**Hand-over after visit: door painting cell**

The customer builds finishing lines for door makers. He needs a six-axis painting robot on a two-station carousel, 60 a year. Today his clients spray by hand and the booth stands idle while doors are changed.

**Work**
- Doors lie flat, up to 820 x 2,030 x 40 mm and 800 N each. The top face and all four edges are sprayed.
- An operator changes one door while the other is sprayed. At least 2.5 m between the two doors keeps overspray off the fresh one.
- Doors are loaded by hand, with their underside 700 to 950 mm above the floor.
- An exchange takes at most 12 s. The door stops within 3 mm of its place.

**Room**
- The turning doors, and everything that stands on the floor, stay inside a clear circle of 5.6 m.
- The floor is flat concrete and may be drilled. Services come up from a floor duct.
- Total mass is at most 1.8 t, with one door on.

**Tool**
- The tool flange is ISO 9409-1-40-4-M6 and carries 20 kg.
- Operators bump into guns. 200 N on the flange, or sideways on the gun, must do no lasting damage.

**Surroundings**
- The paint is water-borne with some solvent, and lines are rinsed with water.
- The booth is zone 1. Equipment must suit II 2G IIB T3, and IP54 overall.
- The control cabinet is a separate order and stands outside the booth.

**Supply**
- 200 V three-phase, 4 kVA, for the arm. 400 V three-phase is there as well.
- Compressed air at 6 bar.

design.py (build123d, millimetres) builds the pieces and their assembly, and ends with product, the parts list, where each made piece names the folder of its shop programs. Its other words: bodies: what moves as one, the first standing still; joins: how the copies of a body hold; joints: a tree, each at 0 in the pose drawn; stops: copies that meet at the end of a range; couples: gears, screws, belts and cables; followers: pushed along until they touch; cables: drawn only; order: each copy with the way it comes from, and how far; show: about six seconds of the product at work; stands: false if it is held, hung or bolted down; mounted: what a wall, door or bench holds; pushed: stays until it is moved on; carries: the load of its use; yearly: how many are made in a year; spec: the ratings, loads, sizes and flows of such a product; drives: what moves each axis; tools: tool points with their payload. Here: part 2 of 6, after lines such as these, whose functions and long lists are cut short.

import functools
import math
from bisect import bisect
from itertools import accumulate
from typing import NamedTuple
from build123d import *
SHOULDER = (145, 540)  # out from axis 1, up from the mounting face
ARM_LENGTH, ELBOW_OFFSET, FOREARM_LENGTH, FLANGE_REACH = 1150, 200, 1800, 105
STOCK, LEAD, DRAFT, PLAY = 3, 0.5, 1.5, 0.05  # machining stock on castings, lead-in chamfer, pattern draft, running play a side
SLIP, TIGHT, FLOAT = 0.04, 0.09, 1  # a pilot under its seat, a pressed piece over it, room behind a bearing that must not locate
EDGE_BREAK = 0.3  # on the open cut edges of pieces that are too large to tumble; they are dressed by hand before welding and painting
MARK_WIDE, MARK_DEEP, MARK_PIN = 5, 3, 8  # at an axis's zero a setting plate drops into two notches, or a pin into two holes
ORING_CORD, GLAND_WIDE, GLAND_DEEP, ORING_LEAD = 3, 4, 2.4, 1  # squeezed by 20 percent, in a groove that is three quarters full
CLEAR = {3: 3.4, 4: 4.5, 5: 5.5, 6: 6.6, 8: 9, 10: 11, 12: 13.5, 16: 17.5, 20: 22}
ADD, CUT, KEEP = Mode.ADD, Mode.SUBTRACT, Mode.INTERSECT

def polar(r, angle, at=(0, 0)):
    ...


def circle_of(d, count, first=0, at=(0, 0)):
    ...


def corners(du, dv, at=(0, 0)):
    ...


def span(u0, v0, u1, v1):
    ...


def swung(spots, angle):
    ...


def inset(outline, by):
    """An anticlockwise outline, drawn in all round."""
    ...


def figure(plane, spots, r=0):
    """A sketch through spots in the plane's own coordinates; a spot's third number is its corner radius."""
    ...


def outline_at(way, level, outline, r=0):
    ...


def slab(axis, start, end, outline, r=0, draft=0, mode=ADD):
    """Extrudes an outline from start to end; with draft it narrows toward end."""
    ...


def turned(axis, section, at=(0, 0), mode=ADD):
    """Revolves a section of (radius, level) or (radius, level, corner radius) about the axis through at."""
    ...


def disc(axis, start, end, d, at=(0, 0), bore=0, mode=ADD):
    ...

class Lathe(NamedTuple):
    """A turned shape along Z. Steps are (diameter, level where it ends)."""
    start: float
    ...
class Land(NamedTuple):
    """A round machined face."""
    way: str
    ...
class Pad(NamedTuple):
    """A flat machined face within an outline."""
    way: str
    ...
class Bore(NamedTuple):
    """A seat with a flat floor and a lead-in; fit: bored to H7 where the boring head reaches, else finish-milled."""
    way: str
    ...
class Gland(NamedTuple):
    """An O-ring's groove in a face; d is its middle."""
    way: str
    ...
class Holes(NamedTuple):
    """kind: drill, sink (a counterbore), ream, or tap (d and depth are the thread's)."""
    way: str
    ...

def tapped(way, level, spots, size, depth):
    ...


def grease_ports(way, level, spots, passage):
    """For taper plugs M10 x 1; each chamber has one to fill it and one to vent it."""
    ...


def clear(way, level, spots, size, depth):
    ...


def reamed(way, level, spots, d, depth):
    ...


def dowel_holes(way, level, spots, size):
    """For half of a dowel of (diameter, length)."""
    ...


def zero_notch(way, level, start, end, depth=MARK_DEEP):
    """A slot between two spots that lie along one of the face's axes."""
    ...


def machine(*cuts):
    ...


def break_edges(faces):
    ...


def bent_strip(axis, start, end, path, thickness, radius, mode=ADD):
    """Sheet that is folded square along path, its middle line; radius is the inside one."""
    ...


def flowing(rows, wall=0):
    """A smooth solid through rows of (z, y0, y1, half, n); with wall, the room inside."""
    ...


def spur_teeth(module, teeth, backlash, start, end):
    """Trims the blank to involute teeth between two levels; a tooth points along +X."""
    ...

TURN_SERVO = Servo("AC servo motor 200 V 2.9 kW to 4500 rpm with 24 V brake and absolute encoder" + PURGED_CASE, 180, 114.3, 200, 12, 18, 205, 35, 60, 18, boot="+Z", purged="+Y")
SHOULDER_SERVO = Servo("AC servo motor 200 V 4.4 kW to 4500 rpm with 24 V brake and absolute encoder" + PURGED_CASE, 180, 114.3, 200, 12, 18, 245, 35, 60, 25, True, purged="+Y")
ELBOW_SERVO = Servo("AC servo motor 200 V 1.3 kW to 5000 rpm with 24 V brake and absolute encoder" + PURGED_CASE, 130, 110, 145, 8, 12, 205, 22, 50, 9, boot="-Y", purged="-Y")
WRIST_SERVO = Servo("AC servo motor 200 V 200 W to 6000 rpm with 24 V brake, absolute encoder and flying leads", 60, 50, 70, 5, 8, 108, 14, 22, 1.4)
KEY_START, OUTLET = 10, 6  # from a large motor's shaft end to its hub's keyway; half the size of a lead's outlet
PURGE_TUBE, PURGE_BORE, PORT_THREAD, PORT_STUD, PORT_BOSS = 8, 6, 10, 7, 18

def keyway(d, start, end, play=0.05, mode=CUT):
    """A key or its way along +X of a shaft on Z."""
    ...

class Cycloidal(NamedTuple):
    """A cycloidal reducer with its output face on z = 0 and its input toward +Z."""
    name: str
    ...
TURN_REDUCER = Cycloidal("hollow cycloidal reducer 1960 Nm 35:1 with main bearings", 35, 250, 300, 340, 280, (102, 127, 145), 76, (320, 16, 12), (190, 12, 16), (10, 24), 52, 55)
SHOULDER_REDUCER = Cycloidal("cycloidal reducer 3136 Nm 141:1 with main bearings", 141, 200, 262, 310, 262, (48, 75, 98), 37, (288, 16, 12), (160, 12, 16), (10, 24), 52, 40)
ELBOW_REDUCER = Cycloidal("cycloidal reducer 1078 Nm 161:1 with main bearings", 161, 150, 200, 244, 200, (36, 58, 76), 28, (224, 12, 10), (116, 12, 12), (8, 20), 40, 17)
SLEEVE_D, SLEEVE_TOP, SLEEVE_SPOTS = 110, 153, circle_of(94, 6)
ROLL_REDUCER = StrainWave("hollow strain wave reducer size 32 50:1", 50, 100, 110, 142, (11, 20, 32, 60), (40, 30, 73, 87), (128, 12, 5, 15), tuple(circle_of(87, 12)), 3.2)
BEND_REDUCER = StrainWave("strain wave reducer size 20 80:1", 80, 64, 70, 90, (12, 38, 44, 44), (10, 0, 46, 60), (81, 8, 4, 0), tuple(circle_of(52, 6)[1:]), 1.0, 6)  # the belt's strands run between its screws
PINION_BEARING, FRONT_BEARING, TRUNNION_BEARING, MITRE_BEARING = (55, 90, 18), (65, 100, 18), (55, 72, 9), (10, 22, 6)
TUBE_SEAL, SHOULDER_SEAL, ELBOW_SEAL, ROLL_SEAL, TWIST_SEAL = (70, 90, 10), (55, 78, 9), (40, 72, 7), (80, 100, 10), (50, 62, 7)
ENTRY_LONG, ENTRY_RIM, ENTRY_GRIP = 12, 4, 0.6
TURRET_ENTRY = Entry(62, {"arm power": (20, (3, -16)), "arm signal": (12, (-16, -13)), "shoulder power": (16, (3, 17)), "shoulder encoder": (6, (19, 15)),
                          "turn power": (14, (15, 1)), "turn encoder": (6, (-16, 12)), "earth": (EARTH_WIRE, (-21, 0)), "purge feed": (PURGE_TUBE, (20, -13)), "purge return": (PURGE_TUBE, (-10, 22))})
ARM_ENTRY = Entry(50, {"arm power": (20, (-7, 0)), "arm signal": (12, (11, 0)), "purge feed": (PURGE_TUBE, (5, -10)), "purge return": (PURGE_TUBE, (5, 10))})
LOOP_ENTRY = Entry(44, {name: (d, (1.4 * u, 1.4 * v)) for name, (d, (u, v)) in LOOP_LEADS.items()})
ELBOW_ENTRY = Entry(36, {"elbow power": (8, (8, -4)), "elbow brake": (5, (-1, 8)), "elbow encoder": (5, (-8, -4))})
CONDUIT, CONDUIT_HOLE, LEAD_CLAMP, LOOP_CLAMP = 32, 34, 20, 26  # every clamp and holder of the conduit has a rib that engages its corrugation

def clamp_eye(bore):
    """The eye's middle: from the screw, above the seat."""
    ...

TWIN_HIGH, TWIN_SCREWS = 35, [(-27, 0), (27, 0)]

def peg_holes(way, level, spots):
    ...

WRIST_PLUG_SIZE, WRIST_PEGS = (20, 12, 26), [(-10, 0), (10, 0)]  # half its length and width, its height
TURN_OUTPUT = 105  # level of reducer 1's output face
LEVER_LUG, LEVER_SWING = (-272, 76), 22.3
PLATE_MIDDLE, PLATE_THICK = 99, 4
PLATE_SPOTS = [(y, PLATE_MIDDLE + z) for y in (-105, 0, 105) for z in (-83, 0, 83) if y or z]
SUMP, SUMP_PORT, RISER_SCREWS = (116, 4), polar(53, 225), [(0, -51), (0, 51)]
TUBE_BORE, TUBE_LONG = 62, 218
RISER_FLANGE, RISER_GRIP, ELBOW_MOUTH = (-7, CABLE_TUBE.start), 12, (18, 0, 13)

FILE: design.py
def make_riser_clamp():
    """The harness's fixed point under axis 1, which keeps its twist from the plugs. The purge return's hole stays open, and lets the air down into the base.
    Its two halves, which the screws draw into the tube's mouth, are drawn as one"""
    with BuildPart() as clamp:
        disc("Z", *RISER_FLANGE, 80)
        disc("Z", RISER_FLANGE[1], RISER_GRIP, TUBE_BORE)
        slab("Z", *RISER_FLANGE, corners(10, RISER_SCREWS[1][1] + 9), r=8)
        for spot in RISER_SCREWS:
            disc("Z", RISER_FLANGE[1], 0, 16, spot)
        machine(clear("+Z", 0, RISER_SCREWS, 6, -RISER_FLANGE[0]), *(Holes("+Z", RISER_GRIP, [at], d, RISER_GRIP - RISER_FLANGE[0]) for d, at in TURRET_ENTRY.leads.values()))
    return clamp.part


def make_grease_elbow():
    reach, _, high = ELBOW_MOUTH
    with BuildPart() as fitting:
        disc("Z", -8, 2, 10)
        slab("Z", 2, high + 6, corners(6, 6), r=2)
        slab("X", 6, reach, circle_of(13.8, 6, 0, (0, high)))
        disc("Z", -8, high + 2, 4, mode=CUT)
        disc("X", 0, reach, 4, (0, high), mode=CUT)
    return fitting.part


# The connector plate and what it carries; spots are (y, z) of the base
class BasePlug(NamedTuple):
    at: tuple
    pitch: float  # of its screws, along Z; they stand 32 apart across
    cut_out: float  # its length; it is 35 wide

    def screws(self, at=(0, 0)):
        return corners(16, self.pitch / 2, at)


POWER_PLUG, SIGNAL_PLUG, PLUG_DEEP = BasePlug((-2, 92), 130, 112), BasePlug((-60, 80), 103, 86), 40  # sizes 24B and 16B
BASE_PLUGS = (POWER_PLUG, SIGNAL_PLUG)
BATTERY_AT, BATTERY_SCREWS = (60, 132), [(-28, 0), (28, 0)]
AIR_AT, GREASE_AT, OUTLET_AT = (-42, 155), (-78, 155), (60, 66)
BULKHEAD_SPOTS, BULKHEAD_STUD, GREASE_TAIL = [AIR_AT, GREASE_AT, OUTLET_AT], 9, 18
AIR_BORE, AIR_TAIL, OUTLET_MOUTH = 4.5, 22, (18, 0, 13)
BOARD_SIZE, BOARD_THICK, BOARD_SCREWS, BOARD_PLUGS, STANDOFF = (62, 66), 1.6, corners(26, 28), 22, 14
BOARD_FACE = STANDOFF - PLATE_THICK + BOARD_THICK


def around(spots, pattern):
    return [(u + du, v + dv) for u, v in spots for du, dv in pattern]


PLATE_CUTS = [
    tapped("-X", -PLATE_THICK, [spot for part in BASE_PLUGS for spot in part.screws(part.at)] + around([BATTERY_AT], BATTERY_SCREWS), 4, PLATE_THICK + 2),
    Holes("-X", -PLATE_THICK, around([OUTLET_AT], BOARD_SCREWS), 4.2, PLATE_THICK),
]


def make_connector_plate():
    with BuildPart() as plate:
        slab("X", -PLATE_THICK, 0, corners(115, 93, (0, PLATE_MIDDLE)), r=6)
        for part in BASE_PLUGS:
            slab("X", -PLATE_THICK, 0, corners(17.5, part.cut_out / 2, part.at), r=3, mode=CUT)
        slab("X", -PLATE_THICK, 0, corners(21, 17, BATTERY_AT), r=3, mode=CUT)
        machine(clear("-X", -PLATE_THICK, PLATE_SPOTS, 5, PLATE_THICK), clear("-X", -PLATE_THICK, BULKHEAD_SPOTS, 8, PLATE_THICK), *PLATE_CUTS)
    return plate.part


def make_base_plug(size):
    half = size.cut_out / 2
    with BuildPart() as part:
        slab("X", -4, 0, corners(22, size.pitch / 2 + 5), r=4)
        slab("X", -28, -4, corners(20, half + 3), r=5)
        slab("X", -70, -28, corners(21, half + 4), r=8, draft=6)
        slab("X", -34, -18, corners(25, half - 13), r=2)  # locking lever
        slab("X", 0, PLUG_DEEP, corners(16, half - 1), r=3)  # insert and grip frame
        machine(clear("-X", -4, size.screws(), 4, 4))
    return part.part


def make_battery_holder():
    with BuildPart() as part:
        slab("X", -4, 0, corners(33, 21), r=3)
        slab("X", -9, -4, corners(22, 18), r=3)
        slab("X", 0, 58, corners(20, 16), r=3)
        machine(clear("-X", -4, BATTERY_SCREWS, 4, 4))
    return part.part


def make_air_inlet():
    """The purge air's way in; the feed tube is clamped on its tail."""
    with BuildPart() as part:
        disc("Z", -AIR_TAIL, -BULKHEAD_STUD, PURGE_BORE)
        disc("Z", -BULKHEAD_STUD, 0, 8)
        slab("Z", 0, 8, circle_of(22, 6))
        disc("Z", 8, 24, 16)
        disc("Z", 14, 24, PURGE_TUBE, mode=CUT)
        disc("Z", -AIR_TAIL, 14, AIR_BORE, mode=CUT)
    return part.part


def make_grease_inlet():
    with BuildPart() as part:
        disc("Z", -GREASE_TAIL, -BULKHEAD_STUD, 6)
        disc("Z", -BULKHEAD_STUD, 0, 8)
        slab("Z", 0, 8, circle_of(22, 6))
        turned("Z", [(0, 8), (8, 8), (8, 16, 2), (3, 16), (2.5, 19), (3.5, 21), (2, 24), (0, 24)])
        disc("Z", -GREASE_TAIL, 24, 2.5, mode=CUT)
    return part.part


def make_air_outlet():
    """The purge air's way out of the base; the tube to the monitor is pushed into its side."""
    r, _, high = OUTLET_MOUTH
    with BuildPart() as part:
        disc("Z", -BULKHEAD_STUD, 0, 8)
        turned("Z", [(0, 0), (r, 0), (r, 22, 3), (0, 22)])
        disc("Z", -BULKHEAD_STUD, high, AIR_BORE, mode=CUT)
        disc("X", -AIR_BORE, r, PURGE_BORE, (0, high), mode=CUT)
    return part.part


def make_bulkhead_nut():
    with BuildPart() as nut:
        slab("Z", 0, 4, circle_of(15, 6))
        disc("Z", 0, 4, 8, mode=CUT)
    return nut.part


def make_standoff():
    with BuildPart() as part:
        disc("Z", 0, STANDOFF, 4.2, bore=3)
    return part.part


def make_backup_board():
    """Feeds the six encoders from the cells while the cabinet is off."""
    with BuildPart() as board:
        slab("Z", 0, BOARD_THICK, corners(BOARD_SIZE[0] / 2, BOARD_SIZE[1] / 2))
        machine(Holes("+Z", BOARD_THICK, BOARD_SCREWS, 3.2, BOARD_THICK))
    return board.part


# ================================================================ Turret, in the base's levels
TURRET_SEAT = TURN_OUTPUT + TURN_REDUCER.levels[1]
SKIRT_R, SKIRT_LEVELS, NOTCH, NOTCH_R = 235, (235, 262), (40, 90), 198
TURRET_DECK = 300
TURN_MODULE, TURN_TEETH, TURN_BACKLASH, TURN_MOTOR_ANGLE = 3, (20, 80), 0.1, 122
TURN_MOTOR_AT, TURN_MOTOR_LEVEL, GEAR_LEVELS = polar(TURN_MODULE * sum(TURN_TEETH) / 2, TURN_MOTOR_ANGLE), 455, (255, 277)
PINION_SHOULDER = 395
CHEEK_R, CHEEK_FACES, SHOULDER_MOTOR_LEVEL = 165, (-85, -22), 30
NECK = [(285, span(34, -82, 190, 52), 26), (340, span(42, -82, 214, 30), 24), (410, span(44, -82, 252, 4), 20), (500, span(20, -82, 286, -26), 16)]
NECK_ROOM = [(312, span(58, -54, 182, 24), 14), (360, span(60, -54, 206, 6), 14), (410, span(62, -48, 234, -12), 14)]  # ends 12 short of the shoulder's grease chamber
TURRET_SCREWS = [spot for spot in TURN_REDUCER.case_spots() if math.dist(spot, TURN_MOTOR_AT) > 55]
GUIDE_LEVEL, GUIDE_SPOTS = 303, [(-118, -82), (-82, -82)]
GUIDE_PAD, TURRET_EARTH = span(-168, -100, -64, -4), (-150, -24)
# The stack carries the harness up axis 1 to its seal, so that 516 mm of it twist between that and the riser clamp: 350 degrees a metre
STACK_SEAT, STACK_LEVELS, STACK_TOP, STACK_ROOM = 70, (302, 306), 620, 76
CHAMBER_TOP, ENTRY_TOP, ENTRY_CORE = 284, 330, STACK_SEAT - 2 * STOCK
SKIRT_SPOTS = [polar(216, angle) for angle in range(158, 280, 20)]  # for the dogs of a narrower range
TURN_MARK, SHOULDER_MARK = (-226, LEVER_LUG[1]), (186, 69)  # the second is a radius and an angle about axis 2
VENT_BOSS, VENT_LEVEL = (-70, 384), 210
PAD_AT, PAD_THICK, PAD_SCREWS = (228, 263), 6, [(0, -15), (0, 15)]
LUG_FACES = [(NOTCH[0], "+Y", 3), (NOTCH[1], "-Y", -3)]  # turned about Z by, way, level
TURRET_PORTS = [grease_ports("+Z", TURRET_DECK, [(15, -112)], 21), grease_ports("+Y", VENT_LEVEL, [VENT_BOSS], 50),
                grease_ports("+Y", CHEEK_FACES[1], [polar(123, angle, SHOULDER) for angle in (58, -16)], 42), grease_ports("+Z", SHOULDER[1] + 156, [(SHOULDER[0], CHEEK_FACES[1] + 7)], 100)]


@functools.cache
def turret_outside():
    low, high = SKIRT_LEVELS
    with BuildPart() as turret:
        turned("Z", [(0, low), (SKIRT_R, low), (SKIRT_R - 1, high, 7), (0, high)])
        slab("Z", low, high, [(0, 0), *(polar(400, angle) for angle in NOTCH)], mode=CUT)
        turned("Z", [(0, TURRET_SEAT - STOCK), (172, TURRET_SEAT - STOCK), (176, low), (NOTCH_R, low), (NOTCH_R - 1, high + 4), (NOTCH_R - 12, TURRET_DECK, 16), (0, TURRET_DECK)])
        for angle, side in zip(NOTCH, (-1, 1)):  # lugs that carry the two pads
            slab("Z", low, 290, swung(corners(38, 17, (212, side * 14)), angle), r=4)
        slab("Z", low, low + 16, span(-24, -SKIRT_R, 24, -220))  # gate pad
        slab("Z", low + 1, 204, span(205, -16, 234, 16), r=6, draft=3)  # the dog that meets the stop lever
        loft([outline_at("Z", *row) for row in NECK])
        right, left = CHEEK_FACES
        boss = SHOULDER_MOTOR_LEVEL - 22
        turned("Y", [(0, right - STOCK), (CHEEK_R, right - STOCK), (CHEEK_R, left, 8), (98, left, 10), (92, boss + 2), (0, boss + 2)], SHOULDER)
        slab("Y", boss, SHOULDER_MOTOR_LEVEL + STOCK, corners(90, 90, SHOULDER), r=14)
        slab("Y", right + 2, left - 12, [(SHOULDER[0] + x, SHOULDER[1] + z) for x, z in swung(span(150, -34, 200, 34), SHOULDER_MARK[1])], r=6)  # zero marks
        slab("Z", low, low + 15, corners(16, 15, TURN_MARK), r=7)
        slab("Y", left - 2, left + 16, corners(13, 34, (SHOULDER[0], SHOULDER[1] + 122)), r=10)
        slab("Z", high - 6, TURN_MOTOR_LEVEL - 24, corners(72, 72, TURN_MOTOR_AT), r=34)
        for du, dv in ((79, 30), (30, 79)):
            slab("Z", high + 20, TURN_MOTOR_LEVEL - 24, corners(du, dv, TURN_MOTOR_AT), r=6)
        slab("Z", TURN_MOTOR_LEVEL - 32, TURN_MOTOR_LEVEL + STOCK, corners(90, 90, TURN_MOTOR_AT), r=16)
        turned("Y", [(0, VENT_LEVEL - 15), (15, VENT_LEVEL - 15), (14, VENT_LEVEL, 2), (0, VENT_LEVEL)], VENT_BOSS)
        slab("Z", high - 4, GUIDE_LEVEL + STOCK, GUIDE_PAD, r=10)
        disc("Z", ENTRY_TOP, SHOULDER[1] + CHEEK_R, STACK_ROOM, mode=CUT)
        turned("Z", [(0, TURRET_DECK - 2), (50, TURRET_DECK - 2), (46, ENTRY_TOP, 4), (0, ENTRY_TOP)])
    return turret.part


@functools.cache
def turret_room():
    """Gear chambers and a pocket in the neck."""
    with BuildPart() as room:
        turned("Z", [(0, TURRET_SEAT - 40), (132, TURRET_SEAT - 40), (132, CHAMBER_TOP - STOCK, 6), (ENTRY_CORE / 2, CHAMBER_TOP - STOCK), (ENTRY_CORE / 2, ENTRY_TOP + 20), (0, ENTRY_TOP + 20)])
        turned("Z", [(0, GEAR_LEVELS[0] - 2), (39, GEAR_LEVELS[0] - 2, 3), (39, 290), (52, 305), (52, 365), (39, 380), (39, TURN_MOTOR_LEVEL + 20), (0, TURN_MOTOR_LEVEL + 20)], TURN_MOTOR_AT)
        turned("Y", [(0, -105), (124, -105), (124, -64), (108, -64), (108, -46, 8), (62, -46, 8), (62, -12, 8), (32, -12), (32, 50), (0, 50)], SHOULDER)
        slab("Y", -105, -8, span(66, 308, 178, 362), r=16)
        loft([outline_at("Z", *row) for row in NECK_ROOM])
    return room.part


SHOULDER_PILOT = Bore("+Y", SHOULDER_MOTOR_LEVEL, SHOULDER_SERVO.pilot, 5, SHOULDER, 64)
SHOULDER_SCREWS = SHOULDER_REDUCER.case_spots(SHOULDER)
TURRET_CUTS = [
    Land("-Z", TURRET_SEAT, 356, cored=264),
    Bore("-Z", TURRET_SEAT, TURN_REDUCER.pilot, 19, cored=264, lead=ORING_LEAD),
    tapped("-Z", TURRET_SEAT, TURRET_SCREWS, 12, 23),
    Land("-Z", CHAMBER_TOP, 130, cored=ENTRY_CORE),
    Bore("-Z", CHAMBER_TOP, TUBE_SEAL[1], TUBE_SEAL[2], cored=ENTRY_CORE),
    Bore("-Z", CHAMBER_TOP + TUBE_SEAL[2], STACK_SEAT + 6, STACK_LEVELS[1] - CHAMBER_TOP - TUBE_SEAL[2], cored=ENTRY_CORE, fit=False),
    Bore("-Z", STACK_LEVELS[1], STACK_SEAT, ENTRY_TOP - STACK_LEVELS[1] + 1, cored=ENTRY_CORE),
    zero_notch("-Z", SKIRT_LEVELS[0], (TURN_MARK[0] - 21, TURN_MARK[1]), (TURN_MARK[0] - 10, TURN_MARK[1]), 15.5),
    tapped("+Z", SKIRT_LEVELS[1], SKIRT_SPOTS, 8, 14),
    Pad("+Z", GUIDE_LEVEL, inset(GUIDE_PAD, -4)),
    tapped("+Z", GUIDE_LEVEL, [TURRET_EARTH], 6, 12),
    tapped("+Z", GUIDE_LEVEL, GUIDE_SPOTS, 8, 13),
    Pad("+Z", TURN_MOTOR_LEVEL, corners(96, 96, TURN_MOTOR_AT)),
    Bore("+Z", TURN_MOTOR_LEVEL, TURN_SERVO.pilot, 5, TURN_MOTOR_AT, 78),
    Bore("+Z", TURN_MOTOR_LEVEL - 5, PINION_BEARING[1], TURN_MOTOR_LEVEL - 5 - PINION_SHOULDER + FLOAT, TURN_MOTOR_AT, 78),
    tapped("+Z", TURN_MOTOR_LEVEL, TURN_SERVO.spots(TURN_MOTOR_AT), 12, 20),
    Land("-Y", CHEEK_FACES[0], 2 * CHEEK_R + 4, SHOULDER, 248),
    Bore("-Y", CHEEK_FACES[0], SHOULDER_REDUCER.pilot, 25, SHOULDER, 216, lead=ORING_LEAD),
    tapped("-Y", CHEEK_FACES[0], SHOULDER_SCREWS[8:], 12, 24),
    tapped("-Y", CHEEK_FACES[0], SHOULDER_SCREWS[:8], 12, 24)._replace(passage=CHEEK_FACES[1] - CHEEK_FACES[0] + 1),  # the upper ones run through
    Bore("-Y", -12, SHOULDER_SEAL[1] - 8, 14, SHOULDER, 64, fit=False),
    reamed("-Y", CHEEK_FACES[0] + 2, [polar(*SHOULDER_MARK, SHOULDER)], MARK_PIN, 50),
    Pad("+Y", SHOULDER_MOTOR_LEVEL, corners(96, 96, SHOULDER)),
    SHOULDER_PILOT,
    Bore("+Y", SHOULDER_MOTOR_LEVEL - 5, SHOULDER_SEAL[1], 24, SHOULDER, 64),
    tapped("+Y", SHOULDER_MOTOR_LEVEL, SHOULDER_SERVO.spots(SHOULDER), 12, 26),
    tapped("+Y", TURN_MOTOR_AT[1] + 90, [(VENT_BOSS[0], TURN_MOTOR_LEVEL - 17)], 8, 12),
    *TURRET_PORTS,
]
LUG_HOLES = [(angle, tapped(way, level, around([PAD_AT], PAD_SCREWS), 5, 12)) for angle, way, level in LUG_FACES]


def make_turret():
    with BuildPart() as turret:
        add(turret_outside())
        add(turret_room(), mode=CUT)
        machine(*TURRET_CUTS)
        add([Rot(0, 0, angle) * room for angle, holes in LUG_HOLES for room in holes.room()], mode=CUT)
    return turret.part


HARNESS_STACK = Lathe(STACK_LEVELS[0], [(STACK_SEAT + 5, STACK_LEVELS[1]), (STACK_SEAT + TIGHT, ENTRY_TOP), (STACK_SEAT - 3, STACK_TOP)], [(TURRET_ENTRY.d, STACK_TOP)])


def make_harness_stack():
    """Pressed into the turret from below."""
    with BuildPart() as stack:
        HARNESS_STACK.build()
    return stack.part


PAD_HOLES = clear("+Z", PAD_THICK, PAD_SCREWS, 5, PAD_THICK)


def make_lug_pad():
    with BuildPart() as pad:
        slab("Z", 0, PAD_THICK, corners(13, 25), r=3)
        machine(PAD_HOLES)
    return pad.part


# The long pinion of axis 1, in its motor's coordinates, and its wheel
# Both are finish-hobbed in tempered steel, so that no quench moves the flanks; these bear 390 MPa at the rated torque and 620 at the peak, of 760
PINION_TIP, PINION_SCREW_SEAT = GEAR_LEVELS[0] - TURN_MOTOR_LEVEL, -82
PINION_SEAT = PINION_SHOULDER - TURN_MOTOR_LEVEL
PINION_FACE, PINION_KEY = (PINION_TIP, PINION_TIP + 24), (KEY_START - TURN_SERVO.reach, -10)
TURN_PINION = Lathe(PINION_TIP, [(TURN_MODULE * (TURN_TEETH[0] + 2), PINION_FACE[1]), (44, PINION_SEAT - 12), (62, PINION_SEAT), (PINION_BEARING[0], -10)],
                    [(14, PINION_SCREW_SEAT), (CLEAR[8], -TURN_SERVO.reach), (TURN_SERVO.shaft, PINION_KEY[0] - 5), (43, PINION_KEY[0]), (TURN_SERVO.shaft, -10)])  # the keyway runs out into a groove
WHEEL_WIDE, WHEEL_WEB, WHEEL_RECESS = GEAR_LEVELS[1] - GEAR_LEVELS[0], 15, TURN_OUTPUT + SLEEVE_TOP - GEAR_LEVELS[0]
TURN_WHEEL = Lathe(0, [(TURN_MODULE * (TURN_TEETH[1] + 2), WHEEL_WIDE)], [(SLEEVE_D, WHEEL_RECESS), (TURN_REDUCER.bore, WHEEL_WEB), (SLEEVE_D - 2, WHEEL_WIDE)])
WHEEL_CUTS = [clear("+Z", WHEEL_WEB, SLEEVE_SPOTS, 6, WHEEL_WEB - WHEEL_RECESS)]


def make_turn_pinion():
    with BuildPart() as pinion:
        TURN_PINION.build()
        spur_teeth(TURN_MODULE, TURN_TEETH[0], TURN_BACKLASH, *PINION_FACE)
        keyway(TURN_SERVO.shaft, *PINION_KEY)
    return pinion.part


def make_turn_wheel():
    with BuildPart() as wheel:
        TURN_WHEEL.build()
        spur_teeth(TURN_MODULE, TURN_TEETH[1], TURN_BACKLASH, 0, WHEEL_WIDE)
        machine(*WHEEL_CUTS)
    return wheel.part


GUIDE_THICK, GUIDE_TRAY, GUIDE_WIDE = 5, 350, (-205, -66)
GUIDE_CLAMP, HARNESS_CLAMP = (-190, -280), (-122, -180)
GUIDE_CUTS = [tapped("+Z", GUIDE_TRAY, [GUIDE_CLAMP] + around([HARNESS_CLAMP], TWIN_SCREWS), 6, GUIDE_THICK + 2)]


def guide_strip(room=0, mode=ADD):
    foot, tray = GUIDE_LEVEL + GUIDE_THICK / 2, GUIDE_TRAY - GUIDE_THICK / 2
    bent_strip("X", GUIDE_WIDE[0] - room, GUIDE_WIDE[1] + room, [(-62, foot), (-140, foot), (-140, tray), (-345, tray), (-345, tray + 50)], GUIDE_THICK + 2 * room, 5 - room, mode)


def make_harness_guide():
    with BuildPart() as guide:
        guide_strip()
        slab("Z", GUIDE_LEVEL, GUIDE_LEVEL + GUIDE_THICK, [(GUIDE_WIDE[0], -62), (GUIDE_WIDE[0], -112), (GUIDE_WIDE[0] + 60, -62)], mode=CUT)
        machine(clear("+Z", GUIDE_LEVEL + GUIDE_THICK, GUIDE_SPOTS, 8, GUIDE_THICK), *GUIDE_CUTS)
    return guide.part

# ================================================================ Lower arm: axis 2 on Y, the arm along Z, to the right of the turret's cheek
class Hub(NamedTuple):
    z: float
    r: float
    rim: float  # level of the skirt that hides the reducer's screws
    output: float  # level of the reducer's output face
    wall: float
    back: float
    mouth: float
    unit: Cycloidal

    def cover_spots(self, at=(0, 0)):
        return circle_of(self.mouth + 24, 8, 22.5, at)

    def port(self):
        """The reducer is filled from its output side, so that fresh grease drives the old through the discs to the motor's side"""
        return grease_ports("-Y", self.output - self.wall, [(0, self.z - self.unit.grease_way)], self.wall + 1)

    def port_gland(self):
        return Gland("+Y", self.output, PORT_RING + ORING_CORD, self.port().spots[0])


LOWER_HUB = Hub(0, 165, -116, CHEEK_FACES[0] - SHOULDER_REDUCER.levels[1], 25, -272, 230, SHOULDER_REDUCER)
ELBOW_SEAT = -120
UPPER_HUB = Hub(ARM_LENGTH, 132, -146, ELBOW_SEAT - ELBOW_REDUCER.levels[1], 20, -250, 176, ELBOW_REDUCER)
HUBS, ARM_WALL, PORT_RING, ACCESS_HOLE = (LOWER_HUB, UPPER_HUB), 9, 12, 24
# z, right and left face, half the depth, fullness
ARM_ROWS = [(40, -266, -123, 150, 6), (150, -266, -123, 122, 6), (280, -262, -124, 101, 6.5), (540, -256, -124, 98, 6.5), (590, -261, -130, 96, 6.5),
            (750, -285, -177, 88, 6.5), (800, -287, -183, 87, 6.5), (900, -279, -183, 87, 6.5), (1010, -249, -178, 93, 6.5), (1120, -244, -156, 116, 6)]
CORE_HOLES, CORE_PLUG, PLUG_THICK, PLUG_SUNK = [(290, -124), (872, -184)], 74, 4, 18  # height, level of the face
ARM_LUGS, LUG_PITCH, LUG_BLEND = [(205, -222, 142), (975, -220, 140)], 32, 10  # on the back: height, level, how far out; from one of their holes to the other; round their roots
ARM_PORT, ARM_PORT_LEVEL, ARM_EARTH = (-230, 920), 92, (-48, 0)  # where the harnesses leave the front, and the earth screw in the lower hub
ELBOW_MARK = (156, -80)  # a radius and an angle about axis 3
MARK_FACES = (-94, -150)  # levels of the zero marks at shoulder and elbow
LOOP_PAD, LOOP_PAD_LEVEL = (-226, ARM_LENGTH), 134  # on the upper hub's front, for the clamp of the leads' loop


@functools.cache
def arm_outside():
    with BuildPart() as arm:
        add(flowing(ARM_ROWS))
        for hub in HUBS:
            turned("Y", [(0, hub.back - STOCK), (hub.r - 2, hub.back - STOCK, 12), (hub.r, hub.rim + STOCK), (0, hub.rim + STOCK)], (0, hub.z))
        for z, y, out in ARM_LUGS:
            slab("X", -60, -out - STOCK, corners(30, 22, (y, z)), r=10, draft=3)
            fillet(arm.edges(Select.NEW), LUG_BLEND)
        turned("X", [(0, 60), (34, 60), (33, ARM_PORT_LEVEL + STOCK), (0, ARM_PORT_LEVEL + STOCK)], ARM_PORT)
        slab("X", UPPER_HUB.r - 6, LOOP_PAD_LEVEL + STOCK, corners(12, 14, LOOP_PAD), r=6, draft=3)
        slab("Z", -LOWER_HUB.r, -158, span(0, -166, 16, -122))  # gate pad
        slab("Y", -150, MARK_FACES[0], swung(span(171, -34, 222, 34), SHOULDER_MARK[1]), r=8)  # zero marks
        slab("Y", -200, MARK_FACES[1], [(x, ARM_LENGTH + z) for x, z in swung(span(124, -30, 172, 30), ELBOW_MARK[1])], r=8)
        slab("Y", -190, -170, span(-56, 955, 26, 1030), r=10, draft=8)
    return arm.part


@functools.cache
def arm_room():
    """The cored room."""
    with BuildPart() as room:
        add(flowing(ARM_ROWS, ARM_WALL))
        for hub in HUBS:
            disc("Y", hub.output - hub.wall - STOCK, 0, 2 * hub.r + 2, (0, hub.z), mode=CUT)
        for z, y in CORE_HOLES:  # the collars that carry the core plugs
            disc("Y", y - PLUG_SUNK - 4, y + 10, CORE_PLUG + 2 * ARM_WALL, (0, z), mode=CUT)
        for hub in HUBS:
            inner, face = hub.output - hub.wall - STOCK, hub.output + 8 + STOCK
            turned("Y", [(0, hub.back - 30), (hub.mouth / 2, hub.back - 30), (hub.mouth / 2, hub.back + 12), (hub.r - 13, hub.back + 12, 8), (hub.r - 13, inner - 1, 8), (hub.mouth / 2 - 12, inner - 1),
                         (hub.mouth / 2 - 12, inner), (20, inner), (20, face), (hub.r - 9, face), (hub.r - 9, hub.rim + 30), (0, hub.rim + 30)], (0, hub.z))
        for z, y in CORE_HOLES:
            disc("Y", y - 30, y + 30, CORE_PLUG - 8, (0, z))
    return room.part


def hub_cuts(hub):
    at, size = (0, hub.z), hub.unit.output_screws[2]
    return [
        Land("+Y", hub.rim, 2 * hub.r + 2, at, 2 * hub.r - 18),
        Land("+Y", hub.output + 8, 2 * hub.r - 19, at, 40),
        Bore("+Y", hub.output + 8, hub.unit.output, 8, at, 40),
        clear("+Y", hub.output, hub.unit.output_spots(at), size, hub.wall),
        dowel_holes("+Y", hub.output, [hub.unit.dowel_spot(at)], hub.unit.dowel),
        Land("-Y", hub.back, 2 * hub.r, at, hub.mouth),
        Land("-Y", hub.output - hub.wall, hub.mouth - 22, at, 40),
        tapped("-Y", hub.back, hub.cover_spots(at), 6, 16),
        hub.port_gland(),
        hub.port(),
    ]


ARM_CUTS = [cut for hub in HUBS for cut in hub_cuts(hub)] + [Bore("+Y", y + 1, CORE_PLUG, PLUG_SUNK + 1, (0, z), CORE_PLUG - 8) for z, y in CORE_HOLES]
ARM_CUTS += [cut for z, y, out in ARM_LUGS for cut in (Pad("-X", -out, corners(34, 26, (y, z))), tapped("-X", -out, [(y - LUG_PITCH / 2, z), (y + LUG_PITCH / 2, z)], 6, 14))]
ARM_CUTS += [Land("+X", ARM_PORT_LEVEL, 70, ARM_PORT), Bore("+X", ARM_PORT_LEVEL, LOOP_ENTRY.d, 26, ARM_PORT, fit=False), tapped("-Y", LOWER_HUB.output - LOWER_HUB.wall, [ARM_EARTH], 6, 12)]
ARM_CUTS += [Pad("+X", LOOP_PAD_LEVEL, corners(16, 18, LOOP_PAD)), tapped("+X", LOOP_PAD_LEVEL, [LOOP_PAD], 6, 10)]
ARM_CUTS += [reamed("+Y", MARK_FACES[0], [polar(*SHOULDER_MARK)], MARK_PIN, 14), reamed("+Y", MARK_FACES[1], [polar(*ELBOW_MARK, (0, ARM_LENGTH))], MARK_PIN, 14)]


def make_lower_arm():
    with BuildPart() as arm:
        add(arm_outside())
        add(arm_room(), mode=CUT)
        machine(*ARM_CUTS)
        for hub in HUBS:
            break_edges(arm.faces().filter_by(Axis.Y).filter_by_position(Axis.Y, hub.rim - PLAY, hub.rim + PLAY))
        for z, y, out in ARM_LUGS:
            chamfer(arm.faces().filter_by(Axis.X).sort_by_distance((-out, y, z))[0].outer_wire().edges(), EDGE_BREAK)
    return arm.part


PLUG_SHAPE = Lathe(0, [(CORE_PLUG + TIGHT, PLUG_THICK)])
COVER_THICK = 3


def make_core_plug():
    with BuildPart() as part:
        PLUG_SHAPE.build()
    return part.part


def hub_cover(hub, hole):
    with BuildPart() as cover:
        disc("Z", 0, COVER_THICK, hub.mouth + 44, bore=hole)
        disc("Z", 0, COVER_THICK, ACCESS_HOLE, (0, -hub.unit.grease_way), mode=CUT)
        machine(clear("+Z", COVER_THICK, hub.cover_spots(), 6, COVER_THICK))
    return cover.part


def make_shoulder_cover():
    return hub_cover(LOWER_HUB, ARM_ENTRY.d)


def make_elbow_cover():
    return hub_cover(UPPER_HUB, 0)


def make_grommet():
    """A split cable seal for sheet, with a rim on either side."""
    rim = ARM_ENTRY.d + 2 * ENTRY_RIM
    with BuildPart() as grommet:
        Lathe(-3, [(rim, 0), (ARM_ENTRY.d + ENTRY_GRIP, COVER_THICK), (rim, COVER_THICK + ENTRY_RIM)]).build()
        machine(*ARM_ENTRY.holes())
    return grommet.part


def make_access_cap():
    with BuildPart() as cap:
        Lathe(-2, [(ACCESS_HOLE + 2, 0), (ACCESS_HOLE + ENTRY_GRIP, COVER_THICK), (ACCESS_HOLE + 4, COVER_THICK + 2)]).build()
    return cap.part


# At the elbow the harness is eleven thin leads and the two purge tubes. They roll in a U round the hub, between a clamp on the arm and one on the housing, in a trough
# The thickest leads lie outermost, so each bends at ten of its diameters or more. The U travels half as far as the elbow, and its legs last for the whole range.
LOOP_R, LOOP_LEGS = LOOP_PAD_LEVEL + clamp_eye(LOOP_CLAMP)[1], (-254, -111)  # the bundle's middle: from axis 3, and the levels of its two legs
LOOP_BEND, LOOP_TURN, LOOP_END = (LOOP_LEGS[1] - LOOP_LEGS[0]) / 2, 84, -45  # the U's radius; where it begins with the forearm level; the angle of the housing's clamp
# The trough is open toward the housing, and stands on spacers on the elbow cover, in whose coordinates it is drawn
TROUGH_WALL, TROUGH_HALF, TROUGH_ANGLES, TROUGH_FOOT = 2, LOOP_CLAMP / 2 + 1, (10, 210), 88
TROUGH_RADII, TROUGH_LEVELS = (LOOP_R - TROUGH_HALF - TROUGH_WALL, LOOP_R + TROUGH_HALF), (-112, UPPER_HUB.back - LOOP_LEGS[0] + TROUGH_HALF)  # inside its floor and its roof; its rim and its side
TROUGH_SPOTS, BARE_SPOTS = UPPER_HUB.cover_spots()[:5], UPPER_HUB.cover_spots()[5:]


def trough_sector(inner, outer, start, end):
    revolve(figure(Plane.XZ.rotated((0, 0, TROUGH_ANGLES[0])), span(inner, start, outer, end)), Axis.Z, TROUGH_ANGLES[1] - TROUGH_ANGLES[0])


def make_trough_side():
    side = TROUGH_LEVELS[1]
    with BuildPart() as plate:
        trough_sector(TROUGH_FOOT, TROUGH_RADII[1] + TROUGH_WALL + 2, side, side + TROUGH_WALL)
        machine(clear("+Z", side + TROUGH_WALL, TROUGH_SPOTS, 6, TROUGH_WALL))
    return plate.part


def trough_band(inside):
    with BuildPart() as band:
        trough_sector(inside, inside + TROUGH_WALL, *TROUGH_LEVELS)
    return band.part


def make_trough_floor():
    return trough_band(TROUGH_RADII[0])


def make_trough_roof():
    return trough_band(TROUGH_RADII[1])


def make_trough_spacer():
    with BuildPart() as spacer:
        disc("Z", COVER_THICK, TROUGH_LEVELS[1], 12, bore=6.4)
    return spacer.part


# ================================================================ Elbow housing: axis 3 on Y, axis 4 along X above it
ROLL_AT = (0, ELBOW_OFFSET)
HOUSING_BACK, HOUSING_FRONT, BARREL_R, HOUSING_WALL = -136, 390, 95, 7
GEARBOX = [(-94, 79), (196, 79), (196, 208), (94, 208), (94, 304), (-94, 304)]
GEARBOX_FRONT, SIDE_BOX_FRONT = 32, 95
REAR_SPOTS = [(-85, 150), (-85, 255), (-62, 295), (62, 295), (85, 232), (140, 199), (187, 150), (140, 88), (40, 88), (-50, 88)]
ELBOW_MOTOR_LEVEL, BULKHEAD, BULKHEAD_THICK, FRONT_SEAT = -15, -25, 20, 358
ROLL_MOTOR_AT, ROLL_MOTOR_LEVEL = (122, 143), -70
MOTOR_PLATE, PLATE_SLOTS, MOTOR_WINDOW, MOTOR_PLATE_THICK = (52, 36), corners(44, 26), (38, 32), 4
WEB_HALF = 45
WEB = [(60, 160), (60, -40), (118, -82), (224, -82), (238, -20), (252, 64, 30), (338, 76), (344, 160)]
WEB_ROOM = [(84, 96), (84, -44), (122, -71), (214, -71), (227, -16), (241, 76), (326, 84), (326, 98)]
JUNCTION = [(120, -78), (221, -78), (234, -19), (248, 68, 32), (334, 80), (334, 106), (120, 106)]
JUNCTION_ROOM, JUNCTION_FACE = [(138, -62), (208, -62), (220, -14), (230, 88), (138, 88)], WEB_HALF + 3
JUNCTION_SPOTS = [(129, -68), (213, -69), (129, 96), (238, 96), (322, 93), (229, 10)]
# In the junction box: its floor, the leads' way in and the way out to motor 3, both in its underside, and a rib for the roll motor's plugs and the earth screw
JUNCTION_FLOOR, JUNCTION_PORT, LEAD_HOLE = -WEB_HALF + 13, (147, -8), (194, 12)
RIB_LEVEL, RIB_Z = -2, 52
ROLL_PLUGS, HOUSING_EARTH = [(152, RIB_Z), (168, RIB_Z)], (212, RIB_Z)
# Behind the roll belt the wrist's leads part at a plug, so that a new belt goes on over their loose end; a clamp keeps them off it
PLUG_BOSS, LEAD_BOSS, LEAD_BOSS_LEVEL = (6, 111), (-62, 116), -106
LOOP_LUG, LOOP_LUG_LEVEL = polar(LOOP_R + clamp_eye(LOOP_CLAMP)[0], LOOP_END), LOOP_LEGS[1] + clamp_eye(LOOP_CLAMP)[1]
HOUSING_PORTS = [grease_ports("-Z", -103, [(0, -72)], 20), grease_ports("-X", -103, [(-72, 0)], 20)]
TOP_BOSS, TOP_BOSS_LEVEL, TOP_SPOTS = (155, 0), 308, [(123, 0), (187, 0)]
SIDE_BOSSES, SIDE_LEVEL, ROLL_MARK_LEVEL = [((68, 246), 56), ((181, 214), 24), ((244, 214), 24)], BARREL_R + 5, BARREL_R + 12


@functools.cache
def housing_outside():
    with BuildPart() as housing:
        turned("X", [(0, 0), (BARREL_R + 3, 0), (BARREL_R - 1, HOUSING_FRONT - 34), (BARREL_R + 2, HOUSING_FRONT - 30), (BARREL_R + 2, HOUSING_FRONT + STOCK), (0, HOUSING_FRONT + STOCK)], ROLL_AT)
        slab("X", HOUSING_BACK - STOCK, GEARBOX_FRONT, GEARBOX, r=22)
        add(side_box())
        turned("Y", [(0, ELBOW_SEAT - STOCK), (128, ELBOW_SEAT - STOCK), (128, -88, 6), (104, -84, 6), (100, -52, 8), (70, -48, 6), (68, -30), (0, -30)])
        slab("Y", -36, ELBOW_MOTOR_LEVEL + STOCK, span(-66, -66, 66, 60), r=10)
        slab("Y", -WEB_HALF, WEB_HALF, WEB, r=12)
        slab("Y", ELBOW_MOTOR_LEVEL + STOCK, WEB_HALF, corners(72, 72), mode=CUT)
        slab("Y", ELBOW_MOTOR_LEVEL - 1, WEB_HALF, span(57, 54, 72, 72), mode=CUT)  # clears the motor's corner
        slab("Y", WEB_HALF - 2, JUNCTION_FACE + STOCK, JUNCTION, r=9)
        slab("Z", ELBOW_OFFSET + 70, TOP_BOSS_LEVEL + STOCK, corners(46, 16, TOP_BOSS), r=12, draft=2)
        for spot, d in SIDE_BOSSES:
            turned("Y", [(0, 60), (d / 2 + 1, 60), (d / 2, SIDE_LEVEL, 3), (0, SIDE_LEVEL)], spot)
        slab("Y", 80, ROLL_MARK_LEVEL, span(HOUSING_FRONT - 36, ELBOW_OFFSET - 20, HOUSING_FRONT - 2, ELBOW_OFFSET + 20), r=5, draft=3)  # zero marks
        slab("Y", ELBOW_SEAT + 2, -96, swung(span(118, -24, 172, 24), ELBOW_MARK[1]), r=12)
        slab("Y", LOOP_LUG_LEVEL - STOCK, LOOP_LUG_LEVEL + 16, swung(span(96, -13, math.hypot(*LOOP_LUG) + 13, 13), LOOP_END), r=6)
    return housing.part


def side_box():
    with BuildPart() as box:
        slab("X", GEARBOX_FRONT - 30, SIDE_BOX_FRONT, span(30, GEARBOX[1][1], *GEARBOX[2]), r=22)
        fillet(box.faces().sort_by(Axis.X)[-1].edges(), 16)
    return box.part


@functools.cache
def housing_room():
    """The cored rooms."""
    with BuildPart() as room:
        turned("Y", [(0, ELBOW_SEAT - 30), (94, ELBOW_SEAT - 30), (94, -103), (88, -100), (86, -62, 8), (60, -60, 6), (57, -46, 6), (30, -46), (30, 15), (0, 15)])
        slab("X", -60, 60, span(-94, GEARBOX[0][1] - 1, -40, 110), r=5, mode=CUT)  # a wall keeps the reducer's grease out of the box above
        slab("X", HOUSING_BACK + 14, GEARBOX_FRONT - HOUSING_WALL, inset(GEARBOX, HOUSING_WALL), r=16)
        slab("X", 0, SIDE_BOX_FRONT - HOUSING_WALL - 1, span(60, 86, 189, 201), r=16)
        slab("X", 0, SIDE_BOX_FRONT - HOUSING_WALL - 1, span(42, 86, 100, 116), r=14)  # thins the knot where side box, web and barrel meet
        disc("X", GEARBOX_FRONT - 12, FRONT_SEAT - 10, 2 * (BARREL_R - HOUSING_WALL - 1), ROLL_AT)
        slab("X", BULKHEAD - STOCK, BULKHEAD + BULKHEAD_THICK, [(-100, 70), (30, 70), (30, 122, 8), (82, 134, 4), (82, 310), (-100, 310)], mode=CUT)  # notched for the wrist's leads
        for (y, z), half in ((PLUG_BOSS, 18), (LEAD_BOSS, 10)):
            slab("X", LEAD_BOSS_LEVEL - STOCK, LEAD_BOSS_LEVEL + 20, span(y - half, 70, y + half, z + 10), r=8, mode=CUT)
        add(motor_wall(), mode=CUT)
        disc("X", BULKHEAD - 10, HOUSING_FRONT + 30, FRONT_BEARING[1] - 10, ROLL_AT)
        disc("X", BULKHEAD - 10, BULKHEAD + BULKHEAD_THICK + 5, ROLL_REDUCER.body - 8, ROLL_AT)
        slab("X", HOUSING_BACK - 30, HOUSING_BACK + 20, [(*spot, 38 if k == 3 else 6) for k, spot in enumerate(inset(GEARBOX, 16))])  # the flange keeps its width round the corners
        slab("Y", JUNCTION_FLOOR, JUNCTION_FACE + 30, JUNCTION_ROOM, r=10)
        slab("Y", JUNCTION_FLOOR, WEB_HALF - 14, WEB_ROOM, r=6)
        slab("Y", JUNCTION_FLOOR, RIB_LEVEL + STOCK, span(142, RIB_Z - 7, 245, RIB_Z + 7), r=4, mode=CUT)
        slab("Z", 60, 130, span(150, -28, 215, 28), r=10)
    return room.part


def motor_wall():
    with BuildPart() as wall:
        slab("X", ROLL_MOTOR_LEVEL - STOCK, ROLL_MOTOR_LEVEL + 10, span(62, 104, 200, 210))
        slab("X", ROLL_MOTOR_LEVEL - STOCK, ROLL_MOTOR_LEVEL + 10, corners(*MOTOR_WINDOW, ROLL_MOTOR_AT), r=5, mode=CUT)
        disc("X", ROLL_MOTOR_LEVEL - STOCK, ROLL_MOTOR_LEVEL + 10, 152, ROLL_AT, mode=CUT)
    return wall.part


ELBOW_PILOT = Bore("+Y", ELBOW_MOTOR_LEVEL, ELBOW_SERVO.pilot, 5, cored=60)
HOUSING_CUTS = [
    Land("-Y", ELBOW_SEAT, 262, cored=188),
    Bore("-Y", ELBOW_SEAT, ELBOW_REDUCER.pilot, 20, cored=174, lead=ORING_LEAD),
    tapped("-Y", ELBOW_SEAT, ELBOW_REDUCER.case_spots()[1:5], 10, 20),
    tapped("-Y", ELBOW_SEAT, ELBOW_REDUCER.case_spots()[5:] + ELBOW_REDUCER.case_spots()[:1], 10, 20)._replace(passage=36),  # those below the box run through
    Bore("-Y", -46, ELBOW_SEAL[1] - 6, 7, cored=60, fit=False),
    reamed("-Y", ELBOW_SEAT + 2, [polar(*ELBOW_MARK)], MARK_PIN, 23),
    Pad("-Y", LOOP_LUG_LEVEL, swung(span(UPPER_HUB.r - 2, -18, math.hypot(*LOOP_LUG) + 18, 18), LOOP_END)),
    tapped("-Y", LOOP_LUG_LEVEL, [LOOP_LUG], 6, 11),
    Holes("-Z", WEB[2][1], [JUNCTION_PORT], LOOP_ENTRY.d, 14, "sink"),
    Pad("+Y", ELBOW_MOTOR_LEVEL, span(-70, -70, 70, 61)),
    ELBOW_PILOT,
    Bore("+Y", ELBOW_MOTOR_LEVEL - 5, ELBOW_SEAL[1], 20, cored=60),
    tapped("+Y", ELBOW_MOTOR_LEVEL, ELBOW_SERVO.spots(), 8, 17),
    Pad("+Y", JUNCTION_FACE, span(116, -86, 340, 110)),
    tapped("+Y", JUNCTION_FACE, JUNCTION_SPOTS, 5, 12),
    Pad("+Y", RIB_LEVEL, span(140, RIB_Z - 13, 222, RIB_Z + 13), 6.5),
    peg_holes("+Y", RIB_LEVEL, ROLL_PLUGS),
    tapped("+Y", RIB_LEVEL, [HOUSING_EARTH], 6, 12),
    Bore("+Y", SIDE_LEVEL, 36, 3, SIDE_BOSSES[0][0], fit=False),
    tapped("+Y", SIDE_LEVEL, [spot for spot, _ in SIDE_BOSSES[1:]], 6, 7),
    zero_notch("+Y", ROLL_MARK_LEVEL, (HOUSING_FRONT - 24, ELBOW_OFFSET), (HOUSING_FRONT + 2, ELBOW_OFFSET)),
    Pad("-X", HOUSING_BACK, span(-104, 69, 206, 314)),
    tapped("-X", HOUSING_BACK, REAR_SPOTS, 5, 12),
    Land("-X", LEAD_BOSS_LEVEL, 26, LEAD_BOSS),
    tapped("-X", LEAD_BOSS_LEVEL, [LEAD_BOSS], 6, 12),
    Pad("-X", LEAD_BOSS_LEVEL, corners(30, 14, PLUG_BOSS)),
    peg_holes("-X", LEAD_BOSS_LEVEL, around([PLUG_BOSS], WRIST_PEGS)),
    Land("-X", BULKHEAD, 146, ROLL_AT, ROLL_REDUCER.body - 8),
    Bore("-X", BULKHEAD, ROLL_REDUCER.body, BULKHEAD_THICK + 1, ROLL_AT, ROLL_REDUCER.body - 8),
    tapped("-X", BULKHEAD, ROLL_REDUCER.case_spots(ROLL_AT), 5, 13),
    Pad("-X", ROLL_MOTOR_LEVEL, corners(MOTOR_PLATE[0] + 5, MOTOR_PLATE[1] + 5, ROLL_MOTOR_AT)),
    tapped("-X", ROLL_MOTOR_LEVEL, around([ROLL_MOTOR_AT], PLATE_SLOTS), 4, 12),
    Land("+X", HOUSING_FRONT, 2 * BARREL_R + 8, ROLL_AT, FRONT_BEARING[1] - 10),
    Bore("+X", HOUSING_FRONT, FRONT_BEARING[1], HOUSING_FRONT - FRONT_SEAT + FLOAT, ROLL_AT, FRONT_BEARING[1] - 10),
    Pad("+Z", TOP_BOSS_LEVEL, corners(50, 20, TOP_BOSS)),
    tapped("+Z", TOP_BOSS_LEVEL, TOP_SPOTS, 6, 12),
    Holes("-Z", WEB[2][1], [LEAD_HOLE], ELBOW_ENTRY.d, 14, "sink"),
    *HOUSING_PORTS,
]


def make_elbow_housing():
    with BuildPart() as housing:
        add(housing_outside())
        add(housing_room(), mode=CUT)
        machine(*HOUSING_CUTS)
    return housing.part


def make_rear_cover():
    with BuildPart() as cover:
        slab("X", -COVER_THICK, 0, GEARBOX, r=22)
        machine(clear("-X", -COVER_THICK, REAR_SPOTS, 5, COVER_THICK))
    return cover.part


def make_junction_cover():
    with BuildPart() as cover:
        slab("Y", 0, COVER_THICK, JUNCTION, r=9)
        machine(clear("+Y", COVER_THICK, JUNCTION_SPOTS, 5, COVER_THICK))
    return cover.part


# Belt drives, HTD 5M, 9 wide; the motor's pulley has its flange outboard and the driven one inboard, so that the belt is guided both ways
# A key carries each hub's torque; the set screw on it only keeps the hub from sliding.
BELT_PITCH, BELT_LINE, BELT_WIDE, BELT_THICK = 5, 0.57, 9, 1.7
PULLEY_LONG, PULLEY_FLANGE, PULLEY_STANDS, GROOVE, GROOVE_DEEP, SET_SCREW_LEVEL = 13, 1.5, 8, 3.2, 2.2, 7
MOTOR_PULLEY, WRIST_PULLEY, ROLL_PULLEY = (20, WRIST_SERVO.shaft), (22, BEND_REDUCER.shaft[0]), (36, ROLL_REDUCER.shaft[0])  # teeth, bore
MOTOR_PLATE_CUTS = [clear("+Z", MOTOR_PLATE_THICK, WRIST_SERVO.spots(), 5, MOTOR_PLATE_THICK)]


def pulley_d(size):
    return round(size[0] * BELT_PITCH / math.pi - 2 * BELT_LINE, 1)


def pulley_blank(size):
    return Lathe(0, [(pulley_d(size) + 5, PULLEY_FLANGE), (pulley_d(size), PULLEY_LONG)], [(size[1] + 0.02, PULLEY_LONG)])


def pulley_screw(size):
    return tapped("+X", pulley_d(size) / 2, [(0, SET_SCREW_LEVEL)], 4, (pulley_d(size) - size[1]) / 2 + 1.5)


def pulley(size):
    with BuildPart() as part:
        pulley_blank(size).build()
        with BuildSketch(Plane.XY.offset(PULLEY_FLANGE)):
            with PolarLocations(pulley_d(size) / 2 - GROOVE_DEEP + GROOVE, size[0]):
                SlotOverall(2 * GROOVE, GROOVE)
        extrude(amount=PULLEY_LONG, mode=CUT)
        keyway(size[1], 0, PULLEY_LONG)
        machine(pulley_screw(size))
    return part.part


def make_motor_pulley():
    return pulley(MOTOR_PULLEY)


def make_wrist_pulley():
    return pulley(WRIST_PULLEY)


def make_roll_pulley():
    return pulley(ROLL_PULLEY)


def make_belt(driven, centres):
    """The belt's back, round the driven pulley at the origin and the motor's along +X."""
    big, small = pulley_d(driven) / 2, pulley_d(MOTOR_PULLEY) / 2
    angle = math.degrees(math.acos((big - small) / centres))
    with BuildPart() as belt:
        with BuildSketch(Plane.XY.offset((PULLEY_LONG - BELT_WIDE) / 2)):
            for grow, mode in ((BELT_THICK, ADD), (0.02, CUT)):
                with BuildLine():
                    near, far = ([polar(r + grow, a, (x, 0)) for a in angles] for r, x, angles in ((big, 0, (angle, 180, -angle)), (small, centres, (-angle, 0, angle))))
                    ThreePointArc(near), Line(near[2], far[0]), ThreePointArc(far), Line(far[2], near[0])
                make_face(mode=mode)
        extrude(amount=BELT_WIDE)
    return belt.part


def make_motor_plate():
    """Its slots let the motor be drawn back until the belt is taut."""
    with BuildPart() as plate:
        slab("Z", 0, MOTOR_PLATE_THICK, corners(*MOTOR_PLATE), r=9)
        with BuildSketch():
            Circle(WRIST_SERVO.pilot / 2 + 0.1)
            with Locations(*PLATE_SLOTS):
                SlotOverall(CLEAR[4] + 3, CLEAR[4])
        extrude(amount=MOTOR_PLATE_THICK, mode=CUT)
        machine(*MOTOR_PLATE_CUTS)
    return plate.part


# The hollow roll shaft and its flange; Z is the housing's X
# The shaft is piloted in the reducer's output, whose crossed rollers locate it; the front bearing floats.
# The two stand 388 apart, so the forearm's worst tilting moment of 1500 N m is 3.9 kN on the rollers and, with its 1.4 kN across, 5.3 kN on the front bearing, which bears 25.
# The flange is piloted on the shaft's end and screwed to its face. The nine screws keep that joint shut up to 2700 N m; forearm and payload weigh on it with 620.
ROLL_OUTPUT = BULKHEAD + ROLL_REDUCER.levels[1]
HUB_START, TUBE_START, SHAFT_END, SHAFT_BORE, LEAD_SEAT, HUB_SEAT, HUB_WEB = FRONT_SEAT + FRONT_BEARING[2], 409, 390, 32, 34, 63, 15
HUB_DOWEL, *HUB_SPOTS = circle_of(48, 10)
ARM_DOWEL = (8, 20)  # in each joint of the forearm
ROLL_SHAFT = Lathe(ROLL_OUTPUT - 5, [(ROLL_REDUCER.output_bore() - SLIP, ROLL_OUTPUT), (ROLL_REDUCER.output, ROLL_OUTPUT + 10), (73, FRONT_SEAT), (FRONT_BEARING[0], HUB_START - 0.2), (HUB_SEAT - SLIP, SHAFT_END)],
                   [(LEAD_SEAT, ROLL_OUTPUT + 9), (SHAFT_BORE, SHAFT_END)])
LEAD_TUBE = Lathe(ROLL_OUTPUT - ROLL_REDUCER.shaft[3] - 3, [(ROLL_REDUCER.shaft[1] - 2, ROLL_SHAFT.start - 3), (38, ROLL_SHAFT.start), (LEAD_SEAT + TIGHT, ROLL_SHAFT.start + 12)], [(24, ROLL_SHAFT.start + 12)])
ROLL_SHAFT_CUTS = [clear("-Z", ROLL_OUTPUT, ROLL_REDUCER.output_spots, 5, 10), tapped("+Z", SHAFT_END, HUB_SPOTS, 8, 18), dowel_holes("+Z", SHAFT_END, [HUB_DOWEL], ARM_DOWEL)]
ROOT_D, ROOT_SPIGOT, ROOT_SPOTS, ROOT_DOWEL = 186, 90, circle_of(160, 8, 22.5), (80, 0)
ROLL_FLANGE = Lathe(HUB_START + 0.1, [(74, HUB_START + 2), (ROLL_SEAL[0], HOUSING_FRONT + 3), (ROOT_D, TUBE_START), (ROOT_SPIGOT - SLIP, TUBE_START + 7)],
                    [(HUB_SEAT, SHAFT_END), (SHAFT_BORE, SHAFT_END + HUB_WEB), (64, TUBE_START + 7)])
ROLL_FLANGE_CUTS = [tapped("+Z", TUBE_START, ROOT_SPOTS, 8, 19), dowel_holes("+Z", TUBE_START, [ROOT_DOWEL], ARM_DOWEL),
                    clear("+Z", SHAFT_END + HUB_WEB, HUB_SPOTS, 8, HUB_WEB), reamed("+Z", SHAFT_END + HUB_WEB, [HUB_DOWEL], ARM_DOWEL[0], HUB_WEB + 1)]


def make_roll_shaft():
    with BuildPart() as shaft:
        ROLL_SHAFT.build()
        machine(*ROLL_SHAFT_CUTS)
    return shaft.part


def make_lead_tube():
    """Pressed into the shaft; it keeps the wrist's leads off the reducer's spinning input."""
    with BuildPart() as tube:
        LEAD_TUBE.build()
    return tube.part


def make_roll_flange():
    with BuildPart() as flange:
        ROLL_FLANGE.build()
        machine(*ROLL_FLANGE_CUTS)
    return flange.part


# ================================================================ Forearm tube: axis 4 on X, levels from the elbow
TUBE_END, TUBE_R, TUBE_WALL, BULGE_R = 1290, (55, 52), 7, 70
ROOT_THICK, FRONT_SEATING, FRONT_SPIGOT, FRONT_SPOTS = 18, 1272, 86, circle_of(120, 4)
FRONT_DOWEL_ANGLE = 45
FRONT_DOWEL = polar(60, FRONT_DOWEL_ANGLE)
# Pockets whose ends are the screws' seats: way, floor, outline
ROOT_SEATING = TUBE_START + ROOT_THICK
SCREW_POCKETS = [(way, floor, outline) for way in ("+Z", "-Z", "+Y", "-Y") for floor, outline in (
    (53, span(1200, -11, FRONT_SEATING, 11)), *((66, corners(9, 11, (ROOT_SEATING + 9, side * ROOT_SPOTS[0][1]))) for side in (-1, 1)))]
TUBE_PADS, TUBE_PAD_LEVEL = [(690, 0), (1100, 0)], 61
PAD_BOSS_R, PAD_BOSS_LEVEL = 8, 42  # inside the tube, a boss under each pad keeps its tapped hole blind
